We sell household goods online under our own brand, and customers ask for one machine that vacuums and mops daily.
We want a robot vacuum cleaner and mop with laser navigation. Its dock and mop plate already exist.

1. Volume: 100,000 a year.
2. It must pass under furniture 110 mm high. Its body may measure 350 mm across at most, and it must turn on the spot between chair legs. Mass: 3 kg at most, dry and without the mop plate.
3. Suction of 5,000 Pa at the fan. A charge must last 2.4 hours on hard floor at the lowest suction. System voltage: 14.4 V.
4. It carries 420 ml of water and at least 300 ml of dust, both emptied at the sink. It must steer safely with the water full.
5. It drives at 0.25 m/s or more, over rug edges 5 mm high. It sweeps at least 40 mm beyond its body into corners.
6. It stops at stairs and when a wheel loses the floor. It must notice furniture before pushing with more than 6 N.
7. Dock: two contacts 70 mm apart, 107 mm ahead of the robot's centre and 12.4 mm above the floor, at 19 to 24 V. An infrared beacon shines 54 mm above the floor.
8. The mop plate needs 4 mm under the rear. Its two clips sit 107 mm either side of the centre line.
9. Each robot travels by parcel and must survive an 800 mm drop in its carton. Hair and worn parts cause most returns, so owners must clear hair without tools, and renew brushes and battery with one screwdriver.
10. Standards: IEC 60335-2-2, laser class 1 to IEC 60825-1, UN 38.3 for the battery.
11. The maker is a plastics moulder with a hand assembly line. He has no two-material press and no paint shop; finished inserts can be laid into a mould by hand.

## Design

**What the numbers ask for**

Three loads shape the robot. Water weighs 0.42 kg and will sit far from the wheels. The lowest power level may draw only 14.4 V × 3.2 Ah / 2.4 h = 19 W from four 18650 cells. A parcel drop loads everything heavy: if the carton limits it to 50 g, a 205 g battery pushes on its cover with 100 N.

**A round body with the wheels near its middle**

A square front would reach corners better. At a width of 312 mm, however, its corners lie 220 mm from the centre and sweep a 440 mm circle. A round body turns almost within its own outline, so I take that and let a side brush reach the corners. The bumper's band is the widest feature, 312 mm across. The deck lies at about 78 mm, and only the laser turret rises to 100.

The main roller lies just behind the axle, the battery and main board in the nose, and the blower on the left. The whole rear is one removable tank, with dust in the middle and water around it. Separate containers would need two openings and two latches, and the owner has to go to the sink for both anyway.

**Keeping the nose down with a full tank**

The water's centre lies about 100 mm behind the axle and presses the tail down with 42 kg mm. The dry robot holds against it with only 24. Moving the axle back another 10 mm would balance it, but the body would then swing 12 mm outside its outline when it turns. I add five 3 mm steel plates over the caster instead. They weigh 243 g and add 28 kg mm. The remaining 10 kg mm, over the 115 mm from axle to caster, leaves 0.9 N on the caster. That is little, and the plates are dead mass. A wet mop plate of 100 g, hanging free as far back as the water, would use it up.

**Wheels that follow the floor**

Each wheel sits on an arm that is also its gear case. It swings 32 degrees about a pivot 46 mm ahead of the axle, which lets the wheel drop 25 mm. A 9 N spring acts 40 mm above the pivot and presses the tyre down with 9 × 40 / 46 = 7.8 N. Each wheel bears about 10 N with an empty tank, so the arms rest on their stops and the body keeps its height. A cam holds a microswitch closed for the first 22 mm of drop; beyond that the robot stops.

Rolling drag at an assumed 0.1 of 30 N is 3 N, and the roller can add 0.045 / 0.01975 = 2.3 N. Two wheels at 0.12 N m give 7.4 N on a 32.5 mm radius. Three gear stages, 58.7 to 1, bring a 3 W motor to 90 rpm, or 0.31 m/s; this takes 1.1 W per wheel. The steel axle runs in a sintered bush and in the case's cover.

**Picking up dirt**

Four silicone blades and four rows of bristles stand in V lines on the roller. The blades wipe the floor by 0.25 mm. At 1,130 rpm and 0.045 N m the roller takes 5.3 W, from a 385 motor through 7 to 1. The housing is screwed down and does not float, so on thick rugs the roller follows the body.

The side brush turns at 130 rpm through 44 to 1. It needs 0.34 W from a 1 W motor. Its axis lies 133 mm from the centre and its bristles reach 76 mm, so they pass the 156 mm outline by 53 mm.

**Air, dust and water in one tank**

A 47 mm impeller at 36,000 rpm has a tip speed of 89 m/s. With a pressure coefficient of 0.55 that gives 5.2 kPa. Air goes from the roller through a 44 × 19 mm duct into the dust room, up through a filter under the lid, down a chimney to the blower, and out through foam in the left flank. A sprung hook holds the tank against its foam gasket, which is squeezed from 3 mm to 2.

A pump in the tank feeds two nozzles. Its anti-drip valve opens at 5 kPa, against 0.6 kPa from a full tank. Two spring contacts bring the power, so no plug has to be pulled.

**Sensing: touch, edges and rooms**

The bumper floats. Two springs push it out, and two pegs in V seats centre it. It cuts a light barrier after 1.9 mm from ahead, where the springs press with 2 × 1.63 = 3.3 N. From the side the pegs climb a 40 degree flank; with friction that makes an estimated 4.6 N. Four infrared sensors round the front half's rim watch for stairs; the rear has none.

The laser head turns at 300 rpm on a 6804 bearing, driven by a belt at 5 to 1. It needs 2 mN m, or 0.4 at the motor. A rotary transformer carries the power and an optical link the data, as a cable would wind up.

**Materials and moulds at 100,000 a year**

This volume pays for a mould for each plastic piece. Chassis, top shell and bumper are PC-ABS for toughness, with walls mostly 2 to 2.7 mm thick. The tank is PC, which welds well and shows the water level. Where two plastic gears mesh, one is acetal and the other PA6. The roller motor's fast pinion is metal injection moulded stainless steel.

Hidden walls lean 0.6 degrees and visible flanks 2. Edges where mould halves shut on each other lean 3.2. Colour is moulded in, as there is no paint shop. The TPU tyre is shot round a finished hub, and the side brush's hub round its tufts, so no two-material press is needed. Wheel axles and the caster stem are cold headed, charging pads and ballast plates stamped, blades pressed in silicone, and foam gaskets die cut.

Motors, blower, battery, pump, range module, filter, switches, bearings, pins and screws are bought.

**Leads, assembly and owner's service**

Most leads run over the wheel and roller hoods to plugs on the main board; the battery's wires are soldered in. Those of the laser unit and the buttons lie in loops, so that they can be plugged in while the top shell stands beside the chassis. In the tank, two silicone hoses lead from the pump to the nozzles.

Gearboxes, tank and laser unit are built aside. The roller drive, side brush drive, wheel modules, blower and board go into the chassis. The top shell closes it with eight screws from below, then the bumper slides on. Battery, side brush, roller, guard and tank come last, so they also come off first. The roller's guard snaps in, and the battery cover has two screws. With a screw, the side brush would need the screwdriver each time hair winds round its shaft. Instead its TPU hub has a 3.1 mm hole that stretches over a 3.6 mm head on the shaft, so it snaps on and pulls off by hand.

**Check against the brief**

The model still lacks the changes named under 4, 6 and 7; it can't be released without them, or before the buyer has answered the question under 9.

- 1: met in the choice of processes; not costed.
- 2: met at 312 mm across and 100 mm high; on the spot it turns within 2 × (156 + 2.5) = 317 mm. Mass is estimated at 2.64 kg, or at least 2.73 with the ballast under 4, to be weighed.
- 3: 5.2 kPa and 46 Wh / 19 W = 2.4 h are calculated, with no reserve on run time; both to be tested. The 19 W allot the roller's motor 5 W, less than the 5.3 W the roller takes at 0.045 N m. Unless it runs lighter on hard floor, it must turn slower there, or the pack must grow. At the blower's full 40 W a charge lasts under an hour. The pack is 14.4 V: met.
- 4: about 446 ml of water, of which the pump leaves 10, and about 340 ml of dust are estimates to be tested. With full water the caster keeps only 0.9 N, without dust or the mop plate, and a wet plate uses it up: missed. The nose needs at least 243 × 10 / 28 = 87 g more ballast for the plate, and more for dust, in a place to be worked out, as the stack over the caster nearly reaches the main board; steering with both is to be tested.
- 5: speed met at 0.31 m/s and reach at 53 mm, on the right side only. Rug edges are to be tested. The roller's guard hangs 3.4 mm above the floor and the tank's ribs 4.5, so both drag when the robot leaves a 5 mm edge or backs on to it. The ribs also drag while only the caster stands on the edge, as the tail then dips by about 6 mm. Whether the wheels still pull it across must be worked out; if not, guard and ribs must rise. The caster's roller has a radius of only 10 mm, so higher sills are a weak spot.
- 6: contact force is 3.3 N from ahead and an estimated 4.6 N from the side; stopping at stairs and at a dropped wheel is to be tested. Missed in two places: the turret's cap has no switch, so the robot can wedge under furniture that only the turret touches, and nothing feels furniture or sees stairs behind it when it backs off. The cap must give way and trip a switch below 6 N. Two more stair sensors must look down between drive wheels and tank, to meet an edge before the wheels do. The cap's guides, the sensors' seats and the way of their leads to the main board are to be worked out. In reverse the controller keeps to floor that the robot has just crossed, or that the owner leaves free before the dock, and stops for anything the laser sees there. What is too low for the laser and was put there since, it would push unseen: a weak spot.
- 7: pad positions met, at 70 mm apart, 107.2 mm ahead and 12.4 mm up; supply range met, as the MAX1873 charger takes up to 28 V. The window is centred at 54 mm, but the beacon's receiver, planned on the main board behind it, isn't in the model yet; it must be placed and its reception tested.
- 8: met, with 4.5 mm under the tank's ribs and clip seats in its floor; the clips' hold is to be tested.
- 9: the battery comes out with one screwdriver, and both brushes without tools: met; the side brush's hold is to be tested. The caster's axle snaps into its cup; whether fingers can pull it out is to be tried. Missed at the drive wheels, whose axles can't be reached without tools. Wheels that pull off need a new drive module: would the buyer accept that a workshop clears them? The drop is to be tested.
- 10: to be tested.
- 11: met, as tyres and side brush are moulded round inserts laid in by hand, and nothing is painted.

design.py (build123d, millimetres) builds the pieces and their assembly, and ends with product, the parts list, where each made piece names the folder of its shop programs. Its other words: bodies: what moves as one, the first standing still; joins: how the copies of a body hold; joints: a tree, each at 0 in the pose drawn; stops: copies that meet at the end of a range; couples: gears, screws, belts and cables; followers: pushed along until they touch; rolls: how it runs on the floor; springs: their two ends; cables: drawn only; order: each copy with the way it comes from, and how far; show: about six seconds of the product at work; along: threaded on before the wire is fixed; limbs: a latch, tab or flap that bends as part of its piece; yearly: how many are made in a year; spec: the ratings, loads, sizes and flows of such a product; drives: what moves each axis; tools: tool points with their payload. Part 1 of 5:

FILE: design.py
"""Robot vacuum cleaner and mop with laser navigation. It drives toward -y; its left is +x."""
import math
from functools import cache

from build123d import *


# ---------------------------------------------------------------- mouldings and screws
HULL, WALL, RIB = 2.7, 2, 1.6  # floor, deck and flanks; covers; ribs
DRAFT = 0.6  # degrees, on ribs, bores and hidden walls
SHUT = 3.2  # degrees, on edges beside which the halves of a mould shut on each other
COVE, RIB_COVE, CASE_COVE = WALL / 2, RIB / 2, 0.6  # inside corners of walls, of thin walls and ribs, and of gear cases
SEAM = 0.2  # between a cover and its recess
BIG, SMALL = 2.6, 2.2  # thread-forming screws, 8 and 6.5 long
BOSS = {BIG: 5.6, SMALL: 4.6}
PILOT = {BIG: 2.05, SMALL: 1.75}
CLEAR = {BIG: 2.9, SMALL: 2.5}
GRIP = 0.04  # interference of a pin or bush in plastic; each is also knurled, or shut in by its neighbours
PLAY = 0.05  # round a piece that is glued into its seat
LEAD_IN = 0.3  # chamfer at the mouth of pilot holes and seats
LAND = 2.9  # the length of a moulded seat or journal that has no draft

# ---------------------------------------------------------------- body
BODY_R, NOSE_R = 154, 138  # flanks; the chassis behind the bumper
LEAN = 2  # degrees by which flanks, bumper and tank lean in
BELLY, SILL, CEILING, TOP = 10, 24, 73, 77
FOOT, FLOOR = BELLY - 2, BELLY + HULL  # the level from which the chassis's walls take their draft; the top of its floor
DECK, RIM_Z, TRIM_Z = CEILING + HULL, TOP - WALL, CEILING + 2 * HULL
RAMP = 16.7  # degrees, from the flat belly to the rim
BELLY_FLAT = [(0, -107, 124), (105, -63, 18), (115, -20, 100), (118, 200, 10)]  # x, y, corner radius
SHOULDER = [(138, 3.3), (153.3, 14.8)]  # the step behind each end of the bumper
BAY_Y, BAY_X, RAIL_Z = 55.5, 104.5, 61  # the tank's bay
SHELL_SEAT = 60
SHELL_SCREWS = [(47.5, -121.5), (-47.5, -121.5), (133.6, -15), (-133.6, -15), (108, -74), (-25.5, -53)]
HORN_SCREW = (113.5, 87)  # under the tank's wings
GRILLES, GRILLE_STEP = {1: (12.5, 9), -1: (19.5, 6)}, 2.3  # left and right: degrees behind the axle, columns
GRILLE_Z, GRILLE_PITCH, GRILLE_ROWS, GRILLE_D = 27.4, 6.25, 7, 3.3
SWITCH, SWITCH_CUT, SWITCH_PANEL = (-147.6, 30, 58), (13.7, 8.5), 1.8  # for a 15 x 10.5 rocker switch
LABEL = (-29.5, 31.5, -48.5, -10.5)
SPARE_POCKET = (29, -123.5)
SPEAKER, SPEAKER_SEAT = (-119.5, 68.5), SILL + 5.5
TRIM_R, BROW_R, BROW_Z = 136.3, 144.2, 69  # the brow lies under the bumper's lip
NOSE_WALLS, RIB_XS, RIB_TOP, RIB_ROOT = [(-72, -30), (-121.5, -108)], (-44, -30, -14, 0, 16, 32, 62), 44, 2.4
CROSS_RIB, HEEL_RIB_X, NOSE_RIB_Y = (-40, 36), 101.5, -84  # y and top; the others are as high as it
WELL_D, BACKING = 10.4, 3.8  # round the shell's screws; the floor's thickness at a cover's recess

# ---------------------------------------------------------------- battery, pads, cliff sensors
CELL_BAY, CELL_DOOR = (-66.2, 70.8, -97.7, -58.2), (66.2, 71.5, -66.7)  # the cover is narrower behind its step, where the bay goes on over the wheel's bracket
CELL_Z, PACK, CELL_PAD = 23.5, (135, 38, 20), (100, 24, 3)  # a flat pack of four 18650 cells with strips, board and sleeve; the foam over it
CELL_ROOF = CELL_Z + PACK[2] + CELL_PAD[2] * 2 / 3
CELL_MIDDLE = ((CELL_BAY[0] + CELL_BAY[1]) / 2, (CELL_BAY[2] + CELL_BAY[3]) / 2)
CELL_SCREW, CELL_SEAT = (53.8, -100.8), 18.5
CELL_SNAP_X, CELL_SNAP_Z, CELL_SNAP_W = 42, 18.5, 9.6
BARB_FOOT = BELLY + 0.5  # where the snap arms of cover and guard stand
CELL_LEAD, CELL_PLUG, CELL_PLUG_L, CELL_PLUG_SEAT = -57, (11.5, 5), 6, 18  # the pack's plug is reached from below
PAD, PAD_SIZE, PAD_Z = (35, -107.2), (19, 14.4), 12.4
PAD_T, PAD_BEND, PAD_LEG, PAD_LEG_W, PAD_TAB = 0.4, 0.4, 2.6, 15, 2.2
CLIFFS = [(141.3, -80.6, 23), (141.3, -99.4, 23), (142, -13.6, 20.5), (142, 193.6, 20.5)]  # radius, angle, height of the window
CLIFF_SIZE, CLIFF_H = (8.4, 25), 12.5
CLIFF_T, CLIFF_EYES, CLIFF_EYE_D = 1.2, [(0, 6.5), (0, -6.5)], 4.4  # window, floor and flange; emitter and receiver
PRISM_STEPS, PRISM_ANGLE = 6, 25  # a stepped prism is sunk into the window's inner face under each eye

# ---------------------------------------------------------------- bumper
BUMPER_Z, BUMPER_END, BUMPER_TRAVEL, BUMPER_SWAY = 24.5, 5.5, 4, 2
STRIP_Z, STRIP_R = 21.5, (142.5, 153.6)
STRIP_SCREW_R, STRIP_SCREW_ANGLES, STRIP_BOSS_TOP = 150.3, (19.4, 51.8, 88), 31.5
BAND_R, BAND_Z, BAND_END = 156, (28, 33.5), -8
WINDOW, WINDOW_Z, WINDOW_R = (50, 18), 54, 149.8
PEG, PEG_D, PEG_RAMP = (143.8, -15.5), 4, 40  # pushed sideways, both pegs ride back out of their V seats, which centre the bumper again
PUSH_X, PUSH_Z, PUSH_Y = 62, 36, (-134.5, -108.5)  # bumper springs
BUFFER = (50, 44)  # x, z
BARRIER, BARRIER_SIZE = (35, -129.5), (8, 5, 12)  # its upright beam; it lies on its side
FLAG_WAY, FLAG_GAP = 140, 1.2  # the left flag cuts its beam after this move toward the middle: 1.9 from ahead, 0.9 from its own flank
WALL_EYE, WALL_CASE = (-126.5, -36), (4.6, 20)

# ---------------------------------------------------------------- gears: module, teeth, face width
SHIFT, BACKLASH = 0.3, 0.06
PINION = (0.5, 12, 3)
FIRST_WHEEL, FIRST_PINION = (0.5, 48, 2.5), (0.6, 12, 3.7)
SECOND_WHEEL, SECOND_PINION = (0.6, 44, 2.8), (0.6, 12, 4.55)
AXLE_WHEEL, BRUSH_WHEEL = (0.6, 48, 4), (0.6, 36, 4)
ROLLER_PINION, ROLLER_PINION_BORE = (0.8, 12, 4.5), 2.28
LAY_WHEEL, LAY_PINION, SOCKET_WHEEL = (0.8, 46, 4), (0.8, 12, 5.2), (0.8, 22, 5.4)
CASE_WALL, CASE_DRAFT, CASE_SPLIT, CASE_DEPTH = 1.4, 0.9, 10.2, 14  # depths from the motor's face
GEAR_DEPTH = {"pinion": 1.7, "first": 1.9, "second": 4.9, "output": 8.3}
GEAR_PIN, GEAR_PIN_L, PIN_FLOOR = 2, 14, 0.6  # the pins are shut in between two blind holes
AXLE_GATE = 5  # from the middle of the axle gear
PIN_END = PIN_FLOOR + GEAR_PIN_L + 0.05


def polar(r, angle, about=(0, 0)):
    return about[0] + r * math.cos(math.radians(angle)), about[1] + r * math.sin(math.radians(angle))


def bearing_of(a, b):
    return math.degrees(math.atan2(b[1] - a[1], b[0] - a[0]))


def mesh(gear, other):
    """Centre distance of two gears."""
    return gear[0] * (gear[1] + other[1]) / 2


def tight(d):
    """The moulded seat of a pin or bush: one per cent smaller, 0.1 at most."""
    return d - min(d / 100, 0.1)


def tip(wheel):
    return wheel[0] * (wheel[1] / 2 + 1 - SHIFT)


def both(*points):
    """Each point on the left and on the right."""
    return [(s * p[0], *p[1:]) for p in points for s in (1, -1)]


def leaning(y, z, root):
    """Where a wall that stands at y at the height root has got to at z."""
    return y + (z - root) * math.tan(math.radians(DRAFT))


def radius_at(z):
    """The outside of the leaning flank."""
    return BODY_R - (z - SILL) * math.tan(math.radians(LEAN))


# ---------------------------------------------------------------- drive wheels; points are (y, z)
TYRE_R, TYRE_X, TYRE_W, HUB_R = 32.5, 94.8, 16.6, 28
LUGS, LUG_H, LUG_ANGLE = 18, 2, 11
AXLE = (2.5, TYRE_R)
PIVOT, PIVOT_DEPTH, PIVOT_BORE, ARM_SWING = (-43.5, 25.5), 2.9, 3.05, 32
ARM_X, TRAIN = 112.3, 167.6  # the motor's face; the slope of the gear train
WHEEL_SECOND = polar(mesh(AXLE_WHEEL, SECOND_PINION), TRAIN, AXLE)
WHEEL_FIRST = polar(mesh(SECOND_WHEEL, FIRST_PINION), TRAIN, WHEEL_SECOND)
WHEEL_MOTOR = polar(mesh(FIRST_WHEEL, PINION), TRAIN, WHEEL_FIRST)
ARM_SCREWS = [(8.5, 14.8), (-7, 52), (-33.5, 54.8)]
HORN, SPRING_X, SPRING_POST_Y = (-52.5, 65.5), 119.4, 30
HOOK_GROOVE = (2.2, 1)  # diameter and width of its floor; it keeps the spring's hook on the horn's pin
AXLE_D, AXLE_END_D, AXLE_HEAD, AXLE_X = 3.97, 3.4, (6.5, 1.3), (96.6, 114.2, 126.2)
WELL_X, WELL_Y = (93.2, 114.3, 128.3), (-33.8, 21, 38)
MOTOR_BAY, HOOD_Z, TYRE_HOOD_Z, HEEL_Z, HOOD_WALL = (73.2, -60.3, -22.6), 59, 66.5, 50.5, 2.2
BULKHEAD_Y = MOTOR_BAY[2] + HOOD_WALL  # its rear face is flush with the hoods
HORN_SLOT = (111.8, 123, -56.5, -26.7)
BRACKET_SCREWS = [(87.6, -20.3, 12.6), (87.6, -65.3, 22), (131.2, -52.5, 21)]  # x, y, seat
MOTOR_LEAD, HUB_L = (74.2, 81, -50, -27), 6.6
DROP_SWITCH, DROP_CASE, DROP_BODY, DROP_HOOK_W = (107.6, -33.4), (12.8, 5.8), (-1.5, 5), 4.8
CAM_R, CAM_ARC = 33, (89, 111)  # about the pivot: it holds the switch closed for the first 27 degrees, 22 mm of the wheel's 25
# Seen from its mounting holes, the lever is free at 12.5 degrees, switches at 5 and bears 2: set at 3, its tip is 0.6 past the switching point.
LEVER_HINGE, LEVER_L, LEVER_T, LEVER_FREE, LEVER_SET, LEVER_STOP = (-5.4, 5.3), 18, 0.3, 12.5, 3, 2
LEVER_Y = DROP_SWITCH[1] - LEVER_HINGE[0]
LEVER_Z = PIVOT[1] + (CAM_R + LEVER_T / 2 - 0.03 + (LEVER_Y - PIVOT[0]) * math.sin(math.radians(LEVER_SET))) / math.cos(math.radians(LEVER_SET))
DROP_Z = LEVER_Z + LEVER_HINGE[1]

# ---------------------------------------------------------------- caster
CASTER, CASTER_R, CASTER_TRAIL = (0, -119), 19.3, 6.5
CASTER_WHEEL_R, CASTER_WHEEL_L, CASTER_FOOT, CASTER_PANEL = 10, 18, 7.5, 22.5
CASTER_ROOF, CASTER_TOP = 30.2, 40
CASTER_GATE = (1.85, CASTER_WHEEL_L / 2 - 0.45)  # r and z on the wheel
CASTER_THROAT = 1.85  # the slot through which its 2 mm axle snaps in
STEM_D, STEM_L, STEM_HEAD, STEM_BOSS = 4, 17, (6.5, 1.3), 8.4
# A full tank presses the tail down with 42 kg mm about the axle; the dry robot holds against it with 24, and a stack of plates on the caster's socket with 28 more.
WEIGHT = [(40.5, -101, 3), (40.5, -130.5, 4), (17, -130.5, 1.5), (17, -125, 1.5), (5.5, -125, 1.5), (5.5, -113.5, 5)]  # left half
WEIGHT_T, WEIGHTS, WEIGHT_SCREWS, WEIGHT_HOLE, WEIGHT_Z = 3, 5, both((12, -110)), 3, CASTER_ROOF + WALL

# ---------------------------------------------------------------- main roller; points are (y, z)
ROLLER_R, ROLLER_BITE, CORE_R, CORE_HALF = 19.75, 0.25, 8.75, 65  # the blades wipe the floor, which bends their tips back by the bite
ROLLER = (20, ROLLER_R - ROLLER_BITE)
BLADES, BLADE_T, TWIST, ROLLER_TURN = 4, 1.2, -54, 198
GROOVE_FLOOR, CORE_BORE = 6.3, (9.4, 2.4)  # a square with round corners
ANCHOR_XS, ANCHOR_L, ANCHOR_HEAD = (16, 32.5, 49), 5, 1.8  # each blade's barbs pass through the core's wall and spread inside it
CORE_MARKS, CORE_MARK = (-45, 8, 45), (3.4, 1.2)  # small recesses beside each blade
TUFT_D, TUFT_FLOOR, TUFT_PITCH = 2.3, 6.4, 4.6  # the 14 long tufts are bent back by 0.9 as they sweep; they are drawn to the blades' circle
GUARD, GUARD_OPENING = (-75, 83.5, -7.5, 53.1), (-68.5, 68, 2.5, 36.5)
GUARD_TUB = [(-1.5, 10), (0, 7.2), (22, 4.2), (35, 3.4), (46, 3.4), (52.3, 10)]
GUARD_T, GUARD_BAR_X, GUARD_LATCH_X, GUARD_HOOK_X, GUARD_CATCH_Z = 1.7, 23, 40, 50, 19
GUARD_ARM, GUARD_RAMP = (5.9, 9.4), 0.6  # the snap arms beside each tab, and the rise of their 45 degree return face
GUARD_HOOK_W = 10.6  # at its foot
STUDS, STUD_Y = (22.7, 63.5), 42.5
TUFT_XS = [x for x in (TUFT_PITCH * (k + 0.5) for k in range(14)) if abs(x - GUARD_BAR_X) > 2]
HOOD_R, HOOD_X, HOOD_FOOT = ROLLER_R + 1, (-68.5, 83), 11.8
HOOD_GATE = (0, 32)  # a pip on the dirt duct, clear of the blower
HOOD_SCREWS, HOOD_EAR_Z = [(58, -11.5), (-58, -11.5), (88, 47), (-81, 49)], 19
DIRT_DUCT, AIR_DUCT = (-22, 22, 31, 50), (28, 76, 43.6, 50.4)  # x and z inside
BULGE_R = 13.6
DUCT_END, AIR_END = BAY_Y - WALL - 1.4, BAY_Y + 0.45  # the dirt duct ends on its gasket, the air duct flush with the bay
REDUCER_X, REDUCER_SPLIT, REDUCER_DEPTH, REDUCER_SLOPE = 77, 10.2, 13.7, 99.4
LAY = polar(mesh(SOCKET_WHEEL, LAY_PINION), REDUCER_SLOPE, ROLLER)
ROLLER_MOTOR = polar(mesh(LAY_WHEEL, ROLLER_PINION), REDUCER_SLOPE, LAY)
REDUCER_EARS, REDUCER_SCREWS = [(-4.5, 22), (42.3, 30)], [polar(22.8, a, LAY) for a in (155, 37, -42)]
SQUARE, END_PLATE_X = 4.4, 68.3

# ---------------------------------------------------------------- side brush
BRUSH, BRUSH_TURN, BRUSH_ARMS = (-91, -97), 100, 3
BRUSH_R, BRUSH_Z, BRUSH_REACH = 14.5, (13, 20.5), 76
BRUSH_STUD = (3, 3.6)  # neck and head at the shaft's end; the soft hub stretches over the head
DISH = [(20, 22.5), (32, 18), (43, 8.5)]  # r, z of the hollow round the brush
BRUSH_FACE_Z = 43
BRUSH_SECOND = polar(mesh(BRUSH_WHEEL, SECOND_PINION), 65.4, BRUSH)
BRUSH_FIRST = polar(mesh(SECOND_WHEEL, FIRST_PINION), 166, BRUSH_SECOND)
BRUSH_MOTOR = polar(mesh(FIRST_WHEEL, PINION), -73.4, BRUSH_FIRST)
BRUSH_SCREWS, BRUSH_EARS = [polar(15, -17, BRUSH), polar(16.2, 185, BRUSH_FIRST)], [(-77, -109), (-116.5, -68)]
BRUSH_EAR_Z = BRUSH_FACE_Z - CASE_SPLIT - 1.8

# ---------------------------------------------------------------- blower, laser, boards
BLOWER, BLOWER_Z, BLOWER_EARS = (49, 15), (53.4, 72.4), [(81, 17), (12, 8)]
BLOWER_EYE, DUCT_SCREW, BLOWER_SOCKET = 28, (51, -11), polar(34, 225, BLOWER)
VOLUTE = [(36.5 - 1.3 * k, 90 + 38 * k) for k in range(9)]  # radius, angle
OUTLET, SLEEVE_X, GASKET_T, SEAL_T = (35.5, 51, 55, 71), (76, 122), 2, 3
MUFFLER, MUFFLER_R, MUFFLER_Z = (60, 46, 5), 146.5, SILL + 2.5  # the foam behind the left grille
MUFFLER_WAY = GRILLES[1][0] + GRILLE_STEP * (GRILLES[1][1] - 1) / 2
LASER, LASER_BASE_Z, BELT_Z = (0, -30), 62, 68
BELT_D, PULLEY_D, PULLEY_BORE, BELT_CORD, BELT_WAY, BELT_SPAN = 50, 10, 1.95, 1.5, -19, 45.5
LASER_MOTOR = polar(BELT_SPAN, BELT_WAY, LASER)
LASER_POSTS = [polar(33, a, LASER) for a in (100, 185, 290)]
PILLARS = [polar(33, a, LASER) for a in (30, 150, 270)]
TRIM_GATE = (0, LASER[1] + 52)  # on the trim plate's underside, over a dimple in the deck
PLATTER_Z, HEAD_R, HEAD_TOP, TURRET_R, TURRET_TOP, COLLAR_TOP = 71.6, 27, 94, 37, 100, 82
HEAD_SCREWS, RANGER_SCREWS, EYES, EYE_Z = both((16, 9)), both((15, -7)), both((9, -22)), 87.5
BOARD_Z, BOARD_T = 52.5, 1.6
BOARD = [(-66, -65), (-66, -112), (-41, -112), (-41, -135), (41, -135), (41, -112), (73, -112), (90, -95), (90, -65)]
BOARD_SCREWS = both((60, -71), (13, -129))
PLUGS = {  # x, y, turn and height of the main board's sockets
    "battery": (-48, -69.5, 0, 0), "power switch": (-26.5, -69, 0, 4), "roller": (-16.5, -69.5, 0, 7), "tank": (-5.5, -69.5, 0, 6), "speaker": (41, -69, 0, 4),
    "laser": (3.6, -69, 0, 4), "blower": (19.2, -70, 0, 7), "laser motor": (33, -69.5, 0, 6), "keys": (37, -97, 0, 4), "left wheel": (73, -72, 0, 6),
    "left drop": (85.5, -80, 90, 4), "cliff 3": (85.5, -88, 90, 4), "right wheel": (-61.5, -83, 90, 6), "right drop": (-62.5, -94, 90, 4),
    "side brush": (-61.5, -101, 90, 7), "wall": (-61, -108.5, 0, 4), "cliff 4": (-53, -108.5, 0, 4), "cliff 1": (24, -122, 0, 4), "cliff 2": (-24, -122, 0, 4),
    "charging pads": (-1, -117, 0, 6)}
PLUG_PITCH, WIRE_HOLE = {0: 5.4, 4: 1.25, 6: 2, 7: 2.5}, 1.6  # by the height of the socket; the battery's wires are soldered into the board
BUTTONS, BUTTON_D, KEY_BOARD_Z, KEY_BOARD, KEY_BOARD_T = both((11, -102)), 14, 64, (64, 22), 1.2
BUTTON_Z, BUTTON_STROKE = CEILING - 0.3, 0.45  # its flange lies loose under the deck; its skirt stops on the key board
KEY_SCREWS = both((27, -102))
CLIFF_BOARD, CLIFF_BOARD_T = (8.6, 25), 1

# ---------------------------------------------------------------- tank
TANK_Z, TANK_WELD, TANK_TOP, TANK_WALL = 5, 21.5, 68, 2
TANK_FRONT, TANK_X, TANK_FLAT, TRAY = 57.2, 103.8, (97, 74), (0, 2)
TANK_FACE = TANK_FRONT + 0.45  # the wall that squeezes the bay's gasket by a third
WELD_BEAD = (0.6, 0.5)  # width and height of the ridge on the floor's rim that melts into the seam
TANK_SCREWS, TANK_SEAT, NOZZLES = both((33, 83), (34.5, 131)), 8.5, both((86.5, 104))
TANK_POST, RING_GROOVE = TANK_SEAT + 2.6, (5, 7.7, 0.8)  # an O-ring 5 x 1 lies round the land that each screw's head clamps
COMB_PITCH, GRIP_RIBS, GRIP_PITCH = 19.5, 22, 3.1
TANK_BAND = [(0, 70.5), (92, 70.5, 40), (108, 67.3, 20), (137, 71.5, 6), (137, 50)]  # the shallow step along the floor's front edge
DUST, DUST_FLOOR = [(80, 59.9), (80, 119), (46, 134)], 24.3
LID_RIM, LID_GROOVE = (2, 3.5, 63.4), (0.5, 64.6)  # the rim's faces from the bin's wall, and its foot; the ledge that keeps the seal on
FILTER, FILTER_Z, SPONGE_T = (-50, 50, 78.5, 120.5), (52, 62), 3  # it lies under the lid, and the air rises through it
FILTER_PLAY, FILTER_BAND, PLEATS = 0.3, (55, 58), 40  # its foam band seals it in its socket
CHIMNEY, CHIMNEY_TOP, FRAME_WALL = (AIR_DUCT[0], DUST[0][0] - 1.6, 61.5, 74.5), 57, 1.5  # clean air goes down it to the blower
FRAME_Z = CHIMNEY_TOP + SEAL_T * 2 / 3
LATCH_POCKET, LATCH_FLOOR, LATCH_TRAVEL = (-14, 14, 140.6, 149.8), 35.5, 3.5
LATCH_SPRING, LATCH_SEAT, LATCH_HOOK = (0, 145.2), 46, 143
THUMB = 11.2  # half the width of the notch in which a thumb presses the latch down, while the fingers hold the ribs below
FILLER, PUMP, PUMP_SIZE = (-92, 80), (0, 106), (34, 14, 13)
PUMP_FOOT, PUMP_FOOT_GAP = (8, -11), 0.8  # its inlet turns down outside the cradle, and ends just over the tank's floor
CONTACTS, CONTACT_HOLE, CONTACT_SEAL = [(-87, 32), (-95, 32)], 3.05, (5.4, 0.8)  # x, z; an O-ring 3 x 1 lies under each head
PIN_Y, CONTACT_Y = leaning(BAY_Y, CONTACTS[0][1], BELLY - 2), leaning(TANK_FACE, CONTACTS[0][1], TANK_WELD)

# ---------------------------------------------------------------- edge gates of the belly's covers
BRACKET_X = 66.6
CELL_GATE, BRACKET_GATE, GUARD_GATE = (CELL_DOOR[1], -70), (BRACKET_X, -35), (GUARD[1], ROLLER[0])
GATE_RELIEF = (0.6, 6)  # the seam's width and length beside a gate, whose vestige stands up to 0.5 proud

ACROSS = Plane.YZ  # sketch in (y, z), depth along +x
FACING = Plane.XZ  # sketch in (x, z), depth along -y


# ================================================================ sketches and features
def discs(points, d):
    with BuildSketch() as sketch:
        with Locations(*[p[:2] for p in points]):
            Circle(d / 2)
    return sketch.sketch


def disc(at, d):
    return discs([at], d)


def poly(points, r=0):
    """A polygon; a third number at a corner, or r, rounds it."""
    with BuildSketch() as sketch:
        area = sum(a[0] * b[1] - b[0] * a[1] for a, b in zip(points, points[1:] + points[:1]))
        Polygon(*[p[:2] for p in (points if area > 0 else points[::-1])], align=None)
        for p in points:
            if radius := p[2] if len(p) > 2 else r:
                fillet(sketch.vertices().sort_by_distance((*p[:2], 0))[0], radius)
    return sketch.sketch


def rect(x0, x1, y0, y1, r=0):
    return poly([(x0, y0), (x1, y0), (x1, y1), (x0, y1)], r)


def tile(at, wide, long, r=0, angle=0):
    return Pos(*at[:2]) * Rot(0, 0, angle) * rect(-wide / 2, wide / 2, -long / 2, long / 2, r)


def link(a, b, wide):
    with BuildSketch() as sketch:
        with Locations(((a[0] + b[0]) / 2, (a[1] + b[1]) / 2)):
            SlotCenterToCenter(math.dist(a, b), wide, rotation=bearing_of(a, b))
    return sketch.sketch


def whole(half):
    """An outline from its left half."""
    return half + [(-p[0], *p[1:]) for p in half[::-1] if p[0]]


def pair(sketch):
    """A sketch and its mirror image on the right."""
    return [sketch, sketch.mirror(Plane.YZ)]


def grown(sketch, by):
    return Face(sketch.faces()[0].outer_wire().offset_2d(by, kind=Kind.INTERSECTION))


def drawn(sketches, start, end, taper=DRAFT, on=Plane.XY, r=0):
    """Extrudes from start to end; the solids narrow on the way by taper, and r rounds the edges of their end."""
    solids, way = [], math.copysign(1, end - start)
    for sketch in sketches if isinstance(sketches, list) else [sketches]:
        for face in sketch.faces():
            solid = Solid.extrude(face, (0, 0, end - start))
            if taper:
                sides = [f for f in solid.faces() if abs(f.normal_at().Z) < 0.5]
                solid = solid.draft(sides, Plane((0, 0, 0), z_dir=(0, 0, way)), taper)
            if r:
                solid = solid.fillet(r, solid.faces().sort_by(Axis.Z, reverse=way > 0)[0].edges())
            solids.append(on.location * Pos(0, 0, start) * solid)
    return solids


def pad(sketches, start, end, taper=DRAFT, on=Plane.XY, r=0):
    add(drawn(sketches, start, end, taper, on, r))


def pocket(sketches, start, end, taper=DRAFT, on=Plane.XY, r=0):
    add(drawn(sketches, start, end, taper, on, r), mode=Mode.SUBTRACT)


def blend(r, *points):
    """Rounds the edge that lies nearest to each point."""
    fillet([edges().sort_by_distance(p)[0] for p in points], r)


def is_corner(edge, solid, least=5):
    """The two faces at this edge meet at an angle, in degrees."""
    sides = [f.normal_at(edge @ 0.5) for f in solid.faces() if any(edge.is_same(e) for e in f.edges())]
    return sides[0].get_angle(sides[-1]) > least


def softened(sketch, r):
    """The outline with all of its corners rounded."""
    face = sketch.faces()[0]
    sides = face.outer_wire().order_edges()
    corners = [a @ 1 for a, b in zip(sides, sides[1:] + sides[:1]) if (a % 1).get_angle(b % 0) > 1]
    return face.fillet_2d(r, [face.vertices().sort_by_distance(p)[0] for p in corners])


def trim(solid):
    add(solid, mode=Mode.INTERSECT)


def cut(solids):
    add(solids, mode=Mode.SUBTRACT)


def turned(profile, at=(0, 0), seam=90):
    """A profile in (r, z), revolved about an upright axis."""
    face = Plane.XZ.location * (poly(profile) if isinstance(profile, list) else profile).faces()[0]
    return Pos(*at) * Rot(0, 0, seam) * Solid.revolve(face, 360, Axis.Z)


def lead_in(points, d, mouth, floor, on=Plane.XY):
    pocket(discs(points, d + 2 * LEAD_IN), mouth, mouth + math.copysign(LEAD_IN + 0.1, floor - mouth), 45, on)


def pilots(points, screw, mouth, floor, on=Plane.XY):
    pocket(discs(points, PILOT[screw]), mouth, floor, on=on)
    lead_in(points, PILOT[screw], mouth, floor, on)


def bosses(points, screw, root, face, deep=7, on=Plane.XY):
    """Screw bosses that stand from root to face, with their pilot holes."""
    pad(discs(points, BOSS[screw] + 2 * abs(face - root) * math.tan(math.radians(DRAFT))), root, face, on=on)
    pilots(points, screw, face, face - math.copysign(deep, face - root), on)


def seat(at, d, floor, mouth, on=Plane.XY, land=0):
    """A bore for a pin, bush or bearing: d at its floor and over its land, then opening toward the mouth by its draft."""
    step = floor + math.copysign(land, mouth - floor)
    if land:
        pocket(disc(at, d), floor, step, 0, on)
    pocket(disc(at, d), step, mouth, -DRAFT, on)
    lead_in([at], d + 2 * abs(mouth - step) * math.tan(math.radians(DRAFT)), mouth, floor, on)


def journal(d, root, end):
    """A moulded shaft: straight over its land, then narrowing by its draft."""
    step = root + math.copysign(LAND, end - root)
    pad(disc((0, 0), d), root, step, 0)
    pad(disc((0, 0), d), step, end)


def mirrored(part):
    with BuildPart() as other:
        add(part.mirror(Plane.YZ))
    return other.part


# ================================================================ chassis and covers
@cache
def belly(lift=0, dishes=(-1,)):
    """All that lies above the underside, raised by lift; dishes: the sides that are hollowed for a brush."""
    with BuildPart() as above:
        pad(poly(whole(BELLY_FLAT)), BELLY, BELLY + 17, RAMP - 90)
        fillet(above.faces().sort_by(Axis.Z)[0].edges(), 25)
        extrude(above.faces().sort_by(Axis.Z)[-1], 60)
        with BuildSketch(mode=Mode.PRIVATE) as dish:
            with BuildLine():
                ThreePointArc(*DISH)
                Polyline(DISH[2], (0, DISH[2][1]), (0, DISH[0][1]), DISH[0])
            make_face()
        cut([turned(dish.sketch, (side * abs(BRUSH[0]), BRUSH[1]), -90) for side in dishes])
    return Pos(0, 0, lift) * above.part


def skin(outline, lift, dishes=(-1,)):
    """What lies inside an outline and under the raised underside."""
    return drawn(outline, 5, 30, 0)[0] - belly(lift, dishes)


def chassis_plan():
    flanks = disc((0, 0), 2 * BODY_R + 0.3) & poly(whole([SHOULDER[0], (168.6, 26.3), (168.6, BAY_Y - 1)]))
    return flanks + (disc((0, 0), 2 * NOSE_R + 0.4) & rect(-150, 150, -150, SHOULDER[0][1]))


def battery_cover_plan(more=0):
    (narrow, wide, step), front, rear = CELL_DOOR, CELL_BAY[2] - SEAM - more, CELL_BAY[3] - SEAM + more
    plan = poly([(-narrow - more, rear), (narrow + more, rear), (narrow + more, step + more), (wide + more, step + more), (wide + more, front), (-narrow - more, front)])
    return plan + discs(both(CELL_SCREW), 9.6 + 2 * more)


def bracket_plan(more=0):
    plan = poly([(BRACKET_X - more, -16 + more, 2 + more), (WELL_X[0] + more, -16 + more), (WELL_X[0] + more, WELL_Y[0] + more),
                 (111.6 + more, WELL_Y[0] + more), (111.6 + more, -38.5 + more), (WELL_X[2] - 0.3 + more, -38.5 + more),
                 (WELL_X[2] - 0.3 + more, -47 + more), (132 + more, -54), (120.5 + more, -66.3 - more), (BRACKET_X - more, -66.3 - more)])
    return plan + disc(BRACKET_SCREWS[1], 9.6 + 2 * more) + disc(BRACKET_SCREWS[2], 8.4 + 2 * min(more, SEAM))


def gate_relief(at):
    return tile(at, 2 * GATE_RELIEF[0], GATE_RELIEF[1])


def wheel_hood(more=0, r=0):
    """The room of the left wheel and its motor, in three steps; more grows it into the wall, and r rounds its edges."""
    (x0, x1, x2), (bay_x, bay_front, bay_back) = WELL_X, MOTOR_BAY
    plan = poly([(x0, bay_back), (bay_x, bay_back), (bay_x, bay_front), (120, bay_front), (x2, -53.5), (x2, WELL_Y[1]), (x1, WELL_Y[1]), (x1, WELL_Y[2]), (x0, WELL_Y[2])])
    with BuildPart() as hood:
        pad(grown(plan, more) if more else plan, FOOT, HOOD_Z + more)
        pocket(rect(bay_x, x2, 31 + more, BAY_Y), HEEL_Z + more + 30, HEEL_Z + more)
        pad(rect(x0 - more, x1 + more, -21 - 1.5 * more, 26 + more), FOOT, TYRE_HOOD_Z + more)
        if r:
            fillet([e for e in hood.edges() if e.center().Z > FOOT + 1], r)
    return hood.part


def wheel_hoods(more=0, r=0):
    hood = wheel_hood(more, r)
    return [hood, hood.mirror(Plane.YZ)]


def cliff_plan(cliff, more=0):
    return tile(polar(*cliff[:2]), CLIFF_SIZE[0] + 2 * more, CLIFF_SIZE[1] + 2 * more, 2 + more, cliff[1])


def finger_recess(more=0, end=0.5):
    """It runs out into the guard's opening, by end."""
    return pair(link((GUARD_LATCH_X, -13), (GUARD_LATCH_X, 5), 14.5 + 2 * more) & rect(0, 80, -30, GUARD[2] + end))


def ledges():
    """They hold the bumper's strip down, and the rear ones guide its pegs."""
    rear = poly([(136.6, -20.5), (147.7, -20.5), (147.7, PEG[1] + 1), (145, PEG[1] + 1), (145, -6.8), (136.6, -6.8)])
    return pair(rect(56, 68, -140, -110) & (disc((0, 0), 294) - disc((0, 0), 2 * NOSE_R - 2))) + pair(rear)


def peg_window():
    """The room of the left peg: a V seat ahead, and open to the outside."""
    (x, y), r, ramp = PEG, PEG_D / 2 + PLAY, math.radians(PEG_RAMP)
    inner, outer, rear = x - r - BUMPER_SWAY, x + r * math.sin(ramp) + BUMPER_SWAY, y + r + BUMPER_TRAVEL + 0.5
    flank = lambda at: y - r / math.cos(ramp) + abs(at - x) * math.tan(ramp)
    return poly([(152, flank(outer)), (outer, flank(outer)), (x, flank(x), 1), (inner, flank(inner), 1), (inner, rear, 1), (152, rear)])


def drop_hooks():
    """The opening under the two hooks that hold the left drop switch down."""
    return tile(DROP_SWITCH, DROP_CASE[1] + 2 * PLAY, DROP_HOOK_W + 0.1)


def drop_taper(top):
    """The hooks narrow from their foot, and so does the steel that rises between them."""
    return drawn(tile(DROP_SWITCH, 12, DROP_HOOK_W), HOOD_Z + 0.5, top, SHUT)[0]


def drop_seat():
    """The left drop switch rests on two ledges under these hooks; its lever hangs between the ledges."""
    (x, y), half, top = DROP_SWITCH, DROP_CASE[1] / 2 + PLAY, DROP_Z - DROP_BODY[0] + PLAY
    hook = [(half, HOOD_Z + 1.5), (half - 0.06, top), (half - 0.4, top), (half - 0.4, top + 0.5), (half + 0.4, top + 1.8), (half + 1, top + 1.8), (half + 1.1, HOOD_Z + 1.5)]
    ends = drop_taper(top + 2)
    return [drawn(poly([(x + s * u, z) for u, z in hook]), -y - 3, -y + 3, 0, FACING)[0] & ends for s in (1, -1)]


def pad_slots():
    """They take the legs of the charging pads."""
    return [tile((x, y + s * (PAD_SIZE[1] / 2 - 0.5)), PAD_LEG_W + SEAM, 1.1) for x, y in both(PAD) for s in (1, -1)]


def bay_windows():
    """The openings in the front wall of the tank's bay, in (x, z)."""
    air = rect(AIR_DUCT[0] - RIB - 0.3, AIR_DUCT[1] + RIB + 0.3, AIR_DUCT[2] - RIB - 0.3, AIR_DUCT[3] + RIB + 0.3)
    return [rect(*DIRT_DUCT, 3), air, discs(CONTACTS, CONTACT_HOLE), *pair(rect(GUARD_HOOK_X - 5.5, GUARD_HOOK_X + 5.5, GUARD_CATCH_Z, GUARD_CATCH_Z + 4))]


def sector(a, b):
    return poly([(0, 0), polar(200, a), polar(200, b)])


def spring_windows():
    return pair(tile((PUSH_X, PUSH_Z), 9.4, 9, 2))


def spring_cups():
    return discs(both((PUSH_X, PUSH_Z)), 6.2)


def rail_reach():
    return turned([(0, SILL), (BODY_R - 0.2, SILL), (radius_at(RAIL_Z) - 0.2, RAIL_Z), (0, RAIL_Z)])


def cell_notches():
    """In the battery bay's rear wall, for the cover's catches and the pack's socket. They open upward, as the steel that makes them shuts on the bay's core."""
    notches = [*both((CELL_SNAP_X, CELL_SNAP_W / 2 + SEAM, CELL_SNAP_Z)), (CELL_LEAD, CELL_PLUG[0] / 2 + PLAY, CELL_PLUG_SEAT)]
    return [drawn(rect(x - half, x + half, CELL_BAY[3] - 0.2, CELL_BAY[3] + 2.8), floor, CELL_ROOF + 4, -SHUT)[0] for x, half, floor in notches]


def cover_screws():
    return both((*CELL_SCREW, CELL_SEAT), *BRACKET_SCREWS)


def cup_room(x, y, head):
    """It takes the cup round a cover's screw; the pilot hole goes on from its floor."""
    with BuildPart() as room:
        pad(disc((x, y), 8.7), FOOT, head + 1.5)
        pad(disc((x, y), PILOT[BIG]), head + 1.5, head + 8.6)
        pad(disc((x, y), PILOT[BIG] + 2 * LEAD_IN), head + 1.5, head + 1.6 + LEAD_IN, 45)
    return room.part


def screw_well(at):
    """The outside of a well that stands free."""
    top = SHELL_SEAT + WALL
    return turned([(0, FOOT), (WELL_D / 2, FOOT), (leaning(WELL_D / 2, FOOT, top), top), (0, top)], at, -90)


def rib_cells():
    """The rooms between the ribs behind the battery's bay; the cross rib stops short of their top."""
    lean, half = leaning(0, RIB_TOP, FOOT), RIB_ROOT / 2
    side, front, rear = MOTOR_BAY[0] - HOOD_WALL + lean, CELL_BAY[3] + HULL - lean, BULKHEAD_Y - RIB_ROOT + lean
    rooms = []
    for x0, x1 in zip([-side, *[x + half - lean for x in RIB_XS]], [*[x - half + lean for x in RIB_XS], side]):
        floor = FLOOR if -side < x0 and x1 < side else BELLY + BACKING
        rooms += drawn(rect(x0, x1, front, rear, 1.3), RIB_TOP, CROSS_RIB[1], r=RIB_COVE)
        rooms += drawn([rect(x0, x1, front, CROSS_RIB[0] - half + lean, 1.3), rect(x0, x1, CROSS_RIB[0] + half - lean, rear, 1.3)], RIB_TOP, floor, r=RIB_COVE)
    well = screw_well(SHELL_SCREWS[-1])
    return [room - well for room in rooms]


def chassis_walls():
    """The floor and the walls that stand on it, rounded into each other."""
    plan, nose, (x0, x1, y0, y1) = chassis_plan(), disc((0, 0), 2 * NOSE_R - 2), CELL_BAY
    wall = lambda z: poly([(BAY_Y - WALL, FOOT), (BAY_Y, FOOT), (leaning(BAY_Y, z, FOOT), z), (leaning(BAY_Y - WALL, z, FOOT), z)])
    tied = [p for p in SHELL_SCREWS if p[1] < -60]
    half, low = RIB_ROOT / 2, CROSS_RIB[1]
    with BuildPart() as walls:
        # floor, with a lip round the nose and a sill under the flanks
        pad(plan, FOOT, 28)
        cut(drawn(grown(plan, -2.1) + rect(-135, 135, 40, 70), FOOT, 30, -DRAFT)[0] & belly(HULL))
        pocket(rect(-170, 170, -7, 70), SILL, 30, 0)
        # wheel hoods, battery bay, the block of its ribs, caster socket
        add(wheel_hoods(HOOD_WALL, HOOD_WALL / 2))
        pad(rect(x0 - HULL, x1 + HULL, y0 - HULL, y1 + HULL, 4), FOOT, CELL_ROOF + HULL, r=3)
        pad(rect(-MOTOR_BAY[0], MOTOR_BAY[0], y1 + 0.3, BULKHEAD_Y), FOOT, RIB_TOP)
        pad(Pos(*CASTER) * Rot(0, 0, 90) * disc((0, 0), 2 * CASTER_R + 5), FOOT, CASTER_ROOF + WALL)
        # walls behind the bumper, with the screw wells that are tied to them
        pad([(disc((0, 0), 2 * NOSE_R + 0.2) - disc((0, 0), 2 * NOSE_R - 6.4)) & sector(*ends) for ends in NOSE_WALLS], FOOT, CEILING - 0.2)
        ties = [Rot(0, 0, bearing_of((0, 0), p)) * link((math.hypot(*p), 0), (NOSE_R, 0), WELL_D) for p in tied]
        pad([tie & nose for tie in ties], FOOT, SHELL_SEAT + WALL)
        # the wall before the tank leans back by its draft
        pad(wall(CEILING - 0.5), -BAY_X + 0.5, BAY_X - 0.5, 0, ACROSS)
        add(drawn(wall(SILL), -150, 150, 0, ACROSS)[0] & drawn(disc((0, 0), 2 * BODY_R + 0.2), FOOT, 30)[0])
        pad([*pair(rect(HEEL_RIB_X - half, HEEL_RIB_X + half, WELL_Y[2] + 1, BAY_Y - 1)), rect(67, 107, NOSE_RIB_Y - half, NOSE_RIB_Y + half)], FOOT, low)
        # upright corners first, so that the rounding of the roots can run round them
        uprights = both(*[(HEEL_RIB_X + s * half, y) for s in (1, -1) for y in (WELL_Y[2] + HOOD_WALL, BAY_Y - WALL)])
        uprights += [(x, NOSE_RIB_Y + s * half) for s in (1, -1) for x in (x1 + HULL, 106)] + both((11, y0 - HULL))
        uprights += [polar(NOSE_R - 3, bearing_of((0, 0), p) + s * 2.2) for p in tied for s in (1, -1)]
        blend(COVE, *[(*p, low - 8) for p in uprights])
        blend(RIB_COVE, (0, BULKHEAD_Y, FLOOR), *both((WELL_X[2] + HOOD_WALL, 10, FLOOR + 4.5), (CASTER_R + 2.5, CASTER[1], FLOOR + 7)),
              (90, NOSE_RIB_Y + half, FLOOR + 3.5), (x0 - HULL, -78, SILL - 2))
    return walls.part

def make_chassis():
    with BuildPart() as chassis:
        add(chassis_walls())
        # backing of the three covers' recesses
        add([skin(battery_cover_plan(WALL), BACKING), *[skin(p, BACKING, (-1, 1)) for p in pair(bracket_plan(WALL) & disc((0, 0), 2 * NOSE_R - 1))]])
        add([drawn(disc((x, y), 11.8), FOOT, head + 3.3)[0] for x, y, head in cover_screws() if abs(x) < WELL_X[2]])
        pad([disc(s, BOSS[BIG] + 0.3) for s in cover_screws() if abs(s[0]) < WELL_X[2] and s[2] < 15], FOOT, 22.6)
        pad([disc(s, BOSS[BIG] + 0.4) for s in cover_screws() if s[2] > 15], FOOT, 31)
        # screw wells, pockets, spring boxes and bosses
        add([screw_well(p) for p in SHELL_SCREWS if p[1] > -60])
        pad(link(SPARE_POCKET, (SPARE_POCKET[0] - 10, SPARE_POCKET[1] + 1), 15.9), FOOT, 31)
        pad(finger_recess(1.8), FOOT, GUARD_CATCH_Z)
        nose = disc((0, 0), 2 * NOSE_R - 2)
        pad(pair((rect(PUSH_X - 6.8, PUSH_X + 6.8, -130, PUSH_Y[1] + 1.7) - rect(PUSH_X - 4.9, PUSH_X + 4.9, -131, PUSH_Y[1] - 2.8)) & nose), FOOT, PUSH_Z + 5.5)
        pocket(spring_cups(), 3.5 - PUSH_Y[1], -PUSH_Y[1], on=FACING)
        pad(discs(HOOD_SCREWS, BOSS[BIG] + 0.2), FOOT, HOOD_EAR_Z)
        pad(discs(BRUSH_EARS, BOSS[SMALL] + 0.5), FOOT, BRUSH_EAR_Z)
        root, end = WELL_Y[1] + HOOD_WALL - 0.05, SPRING_POST_Y + 2.6
        stay = [(SPRING_X - 1.5, root - 1.5), (SPRING_X + 4, root - 1.5), (SPRING_X + 4, root), (SPRING_X + 1.5, root, COVE), (SPRING_X + 1.5, end), (SPRING_X - 1.5, end)]
        pad(pair(poly(stay)), FOOT, HOOD_Z + HOOD_WALL - 0.3)  # under the spring's post
        pad(disc(DUCT_SCREW, BOSS[BIG] + 0.7), FOOT, AIR_DUCT[2] - RIB)
        trim(belly())
        # horns beside the tank, with the rails that it rides on
        shelf = poly([(BAY_Y - 1.7, SILL - 1), (BAY_Y + 0.1, SILL - 1), (BAY_Y + 0.1, SILL, RIB_COVE), (120, SILL), (120, SILL + RIB), (BAY_Y - 1.7, SILL + RIB)])
        add([drawn(shelf, s * (BAY_X + 1), s * 150, 0, ACROSS)[0] & drawn(disc((0, 0), 2 * BODY_R - 4.8), FOOT, 30, 0)[0] for s in (1, -1)])
        rail = poly([(BAY_X, SILL), (BAY_X + 2.3, SILL), (BAY_X + 1.9, RAIL_Z), (BAY_X - 0.4, RAIL_Z)])
        add([side & rail_reach() for side in drawn(pair(rail), -BAY_Y + 1.4, -120, 0, FACING)])
        pad(pair(rect(BAY_X - 1.5, BAY_X + 1.5, BAY_Y - 1.5, BAY_Y - 0.1)), SILL - 1, RAIL_Z - 1, 0)
        pad(discs(both(HORN_SCREW), 10.2), SILL + 1, SHELL_SEAT + WALL)
        pad(pair(rect(BAY_X + 1.2, HORN_SCREW[0], HORN_SCREW[1] - 5.2, HORN_SCREW[1] + 5.2)), SILL + 1, RAIL_Z - 0.5)
        pad(disc(SPEAKER, 20.8) - disc(SPEAKER, 16.8) - tile((SPEAKER[0], SPEAKER[1] - 9), 6, 6), SILL + 1, SPEAKER_SEAT)  # open for the leads
        # cliff sensor pockets, bumper ledges, seats of the charging pads, the bulge under the roller's gear
        add([drawn(cliff_plan(cliff, 1.3), cliff[2], cliff[2] + CLIFF_H)[0] for cliff in CLIFFS])
        pad(ledges(), BUMPER_Z + 0.3, BUMPER_Z + 2.3, 0)
        add([mound - belly(1) for mound in drawn(pair(tile(PAD, PAD_SIZE[0] + 2, PAD_SIZE[1] + 1.6, 1.2)), PAD_Z + PAD_T, 24, -18)])
        add(drawn(disc(ROLLER, 2 * BULGE_R), -WELL_X[0] + 0.1, GUARD[0] - 0.3, 0, ACROSS)[0] & drawn(rect(-100, -70, 0, 40), 0, BELLY + 1, 0)[0])
        # on the roofs: stem bearing, board posts, spring posts, the wall sensor's fence
        pad(disc(CASTER, STEM_BOSS), CASTER_ROOF + 1, CASTER_TOP)
        bosses(BOARD_SCREWS[:2], SMALL, CELL_ROOF + 1, BOARD_Z, 5.8)
        bosses(BOARD_SCREWS[2:], SMALL, CASTER_ROOF + 1, BOARD_Z)
        pad(pair(tile((SPRING_X, SPRING_POST_Y), 1.85, 4.05, 0.6)), HOOD_Z + HOOD_WALL - 0.3, HORN[1] + 4.5)
        pad(tile(WALL_EYE, WALL_CASE[0] + 2.1, WALL_CASE[1] + 2.6, 1) - tile(WALL_EYE, *[v + 2 * PLAY for v in WALL_CASE]), HOOD_Z + 0.5, HOOD_Z + HOOD_WALL + 1.2, 0)
        # rooms, from below
        cut([skin(battery_cover_plan(SEAM) + gate_relief(CELL_GATE), WALL + 0.1),
             *[skin(p, WALL + 0.1, (-1, 1)) for p in pair(bracket_plan(SEAM) + gate_relief(BRACKET_GATE))]])
        cut(wheel_hoods(0, HOOD_WALL / 2))
        pad(pair(rect(117, WELL_X[2] + 0.3, AXLE[0] - 1, AXLE[0] + 1)), HOOD_Z + 0.5, AXLE[1] + tip(AXLE_WHEEL) + 0.6 + CASE_WALL + 0.05)  # the arm's stop
        pocket(rect(*CELL_BAY, 1.9), FOOT, CELL_ROOF, r=HULL / 2)
        pocket([disc(CASTER, 2 * CASTER_R + 1.5)], FOOT, CASTER_ROOF, r=COVE)
        pad(discs(WEIGHT_SCREWS, BOSS[BIG] + 0.1), CASTER_ROOF + 1, WEIGHT_Z - 7)
        pocket(discs(SHELL_SCREWS, 7.2), FOOT, SHELL_SEAT)
        pocket(discs(both(HORN_SCREW), 7), SILL - 1, SHELL_SEAT)
        pocket(disc(SPARE_POCKET, 12.7), FOOT, 29.2, r=RIB_COVE)
        pocket(finger_recess(end=1), FOOT, GUARD_CATCH_Z - 1.8, r=RIB_COVE)
        pocket(rect(GUARD[0] - SEAM, GUARD[1] + SEAM, GUARD[2] - SEAM, GUARD[3] + SEAM) + gate_relief(GUARD_GATE), 4, GUARD_CATCH_Z + 1, 0)
        pocket(disc(ROLLER, 2 * BULGE_R - 3.4), -WELL_X[0] + 1.9, -REDUCER_X + 0.4, 0, ACROSS)
        cut([cup_room(*screw) for screw in cover_screws()])
        # rooms and holes, from above
        cut([drawn(cliff_plan(cliff), cliff[2] + CLIFF_H, cliff[2] - 3)[0] for cliff in CLIFFS])
        pocket(pair(tile(PAD, PAD_SIZE[0] - 0.4, PAD_SIZE[1] + 0.1, 1)), PAD_Z + PAD_LEG - PAD_T, CELL_ROOF + HULL, -DRAFT)
        pilots(HOOD_SCREWS, BIG, HOOD_EAR_Z, HOOD_EAR_Z - 6.8)
        pilots(WEIGHT_SCREWS, BIG, WEIGHT_Z, WEIGHT_Z - 5.8)
        pilots([DUCT_SCREW], BIG, AIR_DUCT[2] - RIB, AIR_DUCT[2] - RIB - 7.2)
        pocket(rect(-REDUCER_X - 1, HOOD_X[1] + 2, ROLLER[0] - HOOD_R - 2.5, ROLLER[0] + HOOD_R + 2.5), HOOD_FOOT, BELLY + HULL + 0.1, 0)  # the roller housing stands here
        pilots(BRUSH_EARS, SMALL, BRUSH_EAR_Z, BRUSH_EAR_Z - 5.6)
        pocket([discs(SHELL_SCREWS + both(HORN_SCREW), CLEAR[BIG]), *pair(rect(*HORN_SLOT)), *pair(rect(*MOTOR_LEAD, 3))], HOOD_Z - 1, HOOD_Z + 4, 0)
        lever_slot = rect(DROP_SWITCH[0] - 1.9, DROP_SWITCH[0] + 1.9, LEVER_Y - LEVER_L - 0.8, DROP_SWITCH[1] + DROP_CASE[0] / 2 + PLAY)
        pocket(pair(lever_slot + drop_hooks()), HOOD_Z - 1, HOOD_Z + 4, 0)
        pocket(pair(tile(DROP_SWITCH, DROP_CASE[1] + 2 * PLAY, DROP_CASE[0] + 2 * PLAY)), DROP_Z - DROP_BODY[1], HOOD_Z + 4, 0)
        add([side for hook in drop_seat() for side in (hook, hook.mirror(Plane.YZ))])
        seat(CASTER, STEM_D + 0.12, CASTER_ROOF, CASTER_TOP)
        pocket([disc(BRUSH, 13.6), *pair(peg_window())], 20, 29, 0)
        cut(cell_notches())
        pocket(pad_slots(), PAD_Z - 1, PAD_Z + PAD_LEG, 0)
        pocket(pair(tile(PAD, PAD_SIZE[0] + SEAM, PAD_SIZE[1] + 0.1)), BELLY, PAD_Z + PAD_T, 0)
        pocket(bay_windows(), -BAY_Y + 3, -BAY_Y - 2, 0, FACING)
        pocket(spring_windows(), 130, 114, 0, FACING)
        # marks on the belly: label recess, arrows at the guard's catches, drain holes
        pocket([rect(*LABEL, 2), *pair(poly([(GUARD_LATCH_X - 2, -25), (GUARD_LATCH_X + 2, -25), (GUARD_LATCH_X, -21.8)]))], BELLY - 1, BELLY + 0.3, 0)
        pocket(discs([(10, -50), (76.5, -11.5), (-87, 23)], 1.6), 4, BELLY + HULL + 0.5, 0)
        cut(skin(rect(-CASTER_PANEL, CASTER_PANEL, -135, CELL_BAY[2] - 1), 0.5))  # the flat round the caster
        # the roots of horns, posts and stops are rounded last, with the rooms between the ribs
        roots = both(*[(BAY_X + 2.3, y, SILL + RIB) for y in (60, 97)], *[(122, AXLE[0] + s, HOOD_Z) for s in (1, -1)])
        roots += [(x, y - 2.9, FLOOR) for x, y in HOOD_SCREWS[:2]] + [(x, y + 2.5, WEIGHT_Z) for x, y in BOARD_SCREWS[2:]] + [(x, y - 2.8, CASTER_ROOF) for x, y in WEIGHT_SCREWS]
        roots += [(CASTER[0], CASTER[1] + STEM_BOSS / 2, WEIGHT_Z), (CELL_BAY[1] + 2.5, MOTOR_BAY[1] - 2, 33)]
        blend(RIB_COVE, *roots, *both(*[(PUSH_X + s * 5, PUSH_Y[1] - 2.6, 27) for s in (1, -1)]))
        cut(rib_cells())
    return chassis.part


def screw_cups(screws):
    """Counterbored seats for a cover's screws."""
    for x, y, head in screws:
        pocket(disc((x, y), 5.7), 5, head)
        pocket(disc((x, y), CLEAR[BIG]), head - 1, head + 2, 0)


def barb_taper(x0, x1, root, top):
    """A snap arm narrows from its foot, and so does the steel that rises under its barb."""
    return drawn(rect(x0, x1, root[0], root[1]), BARB_FOOT, top, SHUT)[0]


def barb(x0, x1, root, way, catch, proud=0.8, ramp=0):
    """A snap arm that stands on the belly from x0 to x1; its outer face lies at y = root and looks toward way. With a ramp it lets go under a pull."""
    foot, nose = BARB_FOOT, catch + 0.1 + ramp
    side = poly([(root, foot), (root + way * 0.09, catch + 0.1), (root + way * proud, nose), (root + way * proud, nose + 0.6),
                 (root - way * 0.2, catch + 3), (root - way * 1.15, catch + 3), (root - way * 1.4, foot)])
    add(drawn(side, x0, x1, 0, ACROSS)[0] & barb_taper(x0, x1, (root - 5, root + 5), catch + 4))


def make_battery_cover():
    with BuildPart() as cover:
        add(skin(battery_cover_plan(), WALL))
        pad(discs(both(CELL_SCREW), 8.3), 8, CELL_SEAT + 1.5)
        pad([rect(x - 0.75, x + 0.75, -94, -62) for x in (-30, 0, 30, 56)], 8, CELL_Z)  # they carry the pack
        trim(belly())
        for x in (CELL_SNAP_X, -CELL_SNAP_X):
            barb(x - CELL_SNAP_W / 2, x + CELL_SNAP_W / 2, CELL_BAY[3] - SEAM, 1, CELL_SNAP_Z)
        screw_cups(both((*CELL_SCREW, CELL_SEAT)))
    return cover.part


@cache
def make_left_wheel_bracket():
    cheek = disc(PIVOT, 7) + poly([(PIVOT[0] - 3.45, PIVOT[1]), (PIVOT[0] - 4.4, 8), (PIVOT[0] + 3.9, 8), (PIVOT[0] + 3.45, PIVOT[1])])
    with BuildPart() as bracket:
        add(skin(bracket_plan(), WALL, (-1, 1)))
        for x, y, head in BRACKET_SCREWS:
            pad(disc((x, y), 8.3), 8, head + 1.5)
        for x0, x1 in ((ARM_X - 4, ARM_X - 0.1), (ARM_X + CASE_SPLIT + 0.1, ARM_X + CASE_SPLIT + 3.5)):  # the pivot's cheeks
            add(drawn(cheek, x0, x1, 0, ACROSS)[0] & drawn(rect(x0, x1, -60, -30), 8, 30)[0])
        trim(belly(0, (-1, 1)))
        pocket(disc(PIVOT, tight(3)), ARM_X - PIVOT_DEPTH, ARM_X + 14, 0, ACROSS)
        screw_cups(BRACKET_SCREWS)
    return bracket.part


def make_right_wheel_bracket():
    return mirrored(make_left_wheel_bracket())


def folded_pad(high, opening):
    """A flat tube of sheet, opened along its back and cut back to two legs."""
    wide, long = PAD_SIZE
    root = long / 2 - PAD_T - PAD_BEND
    with BuildPart() as contact:
        section = rect(-long / 2, long / 2, 0, high, PAD_BEND + PAD_T) - rect(PAD_T - long / 2, long / 2 - PAD_T, PAD_T, high - PAD_T, PAD_BEND)
        pad(section - opening, -wide / 2, wide / 2, 0, ACROSS)
        pocket([s for y in (1, -1) for s in pair(rect(PAD_LEG_W / 2, wide, y * root, y * long))], -1, 1, 0)
        pocket(pair(rect(PAD_LEG_W / 2, wide, -long, long)), PAD_T, high, 0)
    return contact.part


def make_charging_pad():
    """Its legs are bent over behind the chassis."""
    return folded_pad(PAD_LEG, tile((0, PAD_LEG), PAD_SIZE[1] - 2 * PAD_TAB, 2 * PAD_T + 1))


def make_battery_pad():
    with BuildPart() as foam:
        pad(tile((0, 0), *CELL_PAD[:2], 2), 0, CELL_PAD[2], 0)
    return foam.part


def cliff_pane(more=0):
    return cliff_plan((0, 0), more - 1.1)


def make_cliff_case():
    """Black and opaque: emitter and receiver have a room each, and each looks through its own hole in a floor that lies on the window."""
    flange, floor = CLIFF_H + CLIFF_T, 0.2 + 2 * CLIFF_T
    with BuildPart() as case:
        pad(cliff_plan((0, 0), -PLAY), CLIFF_H, 0.2)
        pad(cliff_plan((0, 0), 1.1), CLIFF_H, flange + CLIFF_BOARD_T, 0)
        pocket(tile((0, 0), *[v + SEAM for v in CLIFF_BOARD]), flange, flange + CLIFF_BOARD_T, 0)  # locates the board
        half = CLIFF_SIZE[0] / 2 - 1.1
        pocket([rect(-half, half, s * 0.8, s * (CLIFF_SIZE[1] / 2 - 1.1), 1) for s in (1, -1)], flange, floor)
        pocket(discs(CLIFF_EYES, CLIFF_EYE_D), 0, floor, 0)
        pocket(cliff_pane(PLAY), 0, floor - CLIFF_T, 0)
        pocket(disc((0, 0), 3), 0, floor - CLIFF_T / 2, 0)  # for the vestige of the window's gate
    return case.part


def make_cliff_window():
    """It passes infrared only. Its two prisms turn beam and view inward, so that they cross on the floor and part again over a drop."""
    top, half, pitch = 0.2 + CLIFF_T, CLIFF_EYE_D / 2, CLIFF_EYE_D / PRISM_STEPS
    groove = poly([(0, top), (pitch, top - pitch * math.tan(math.radians(PRISM_ANGLE))), (pitch, top)])
    with BuildPart() as pane:
        pad(cliff_pane(), 0.2, top, 0)
        for k in range(PRISM_STEPS):
            pocket(pair(Pos(CLIFF_EYES[0][1] - half + k * pitch, 0) * groove), -half, half, 0, ACROSS)
    return pane.part


# ================================================================ top shell
def flank_plan(inset=0):
    plan = poly(whole([(147.5, 10.5), (165, 23.6), (165, 165)]))
    return grown(plan, -inset) if inset else plan


def shell_room(more=0):
    """The inside of the top shell."""
    r = lambda z: radius_at(z) - WALL + more
    room = turned([(0, SILL - 1), (r(SILL - 1), SILL - 1), (r(CEILING), CEILING), (148.2 + more, RIM_Z + more), (139 - more, RIM_Z + more),
                   (138.6 - more, CEILING + more), (0, CEILING + more)], seam=-90)
    front = drawn(disc((0, 0), 2 * (BROW_R - WALL + more)), BROW_Z - 1, CEILING + more)[0] + drawn(disc((0, 0), 2 * BROW_R + 0.2), BROW_Z, SILL - 1, -SHUT)[0]
    return (room & drawn(flank_plan(WALL - more), SILL - 1, TOP)[0]) + front
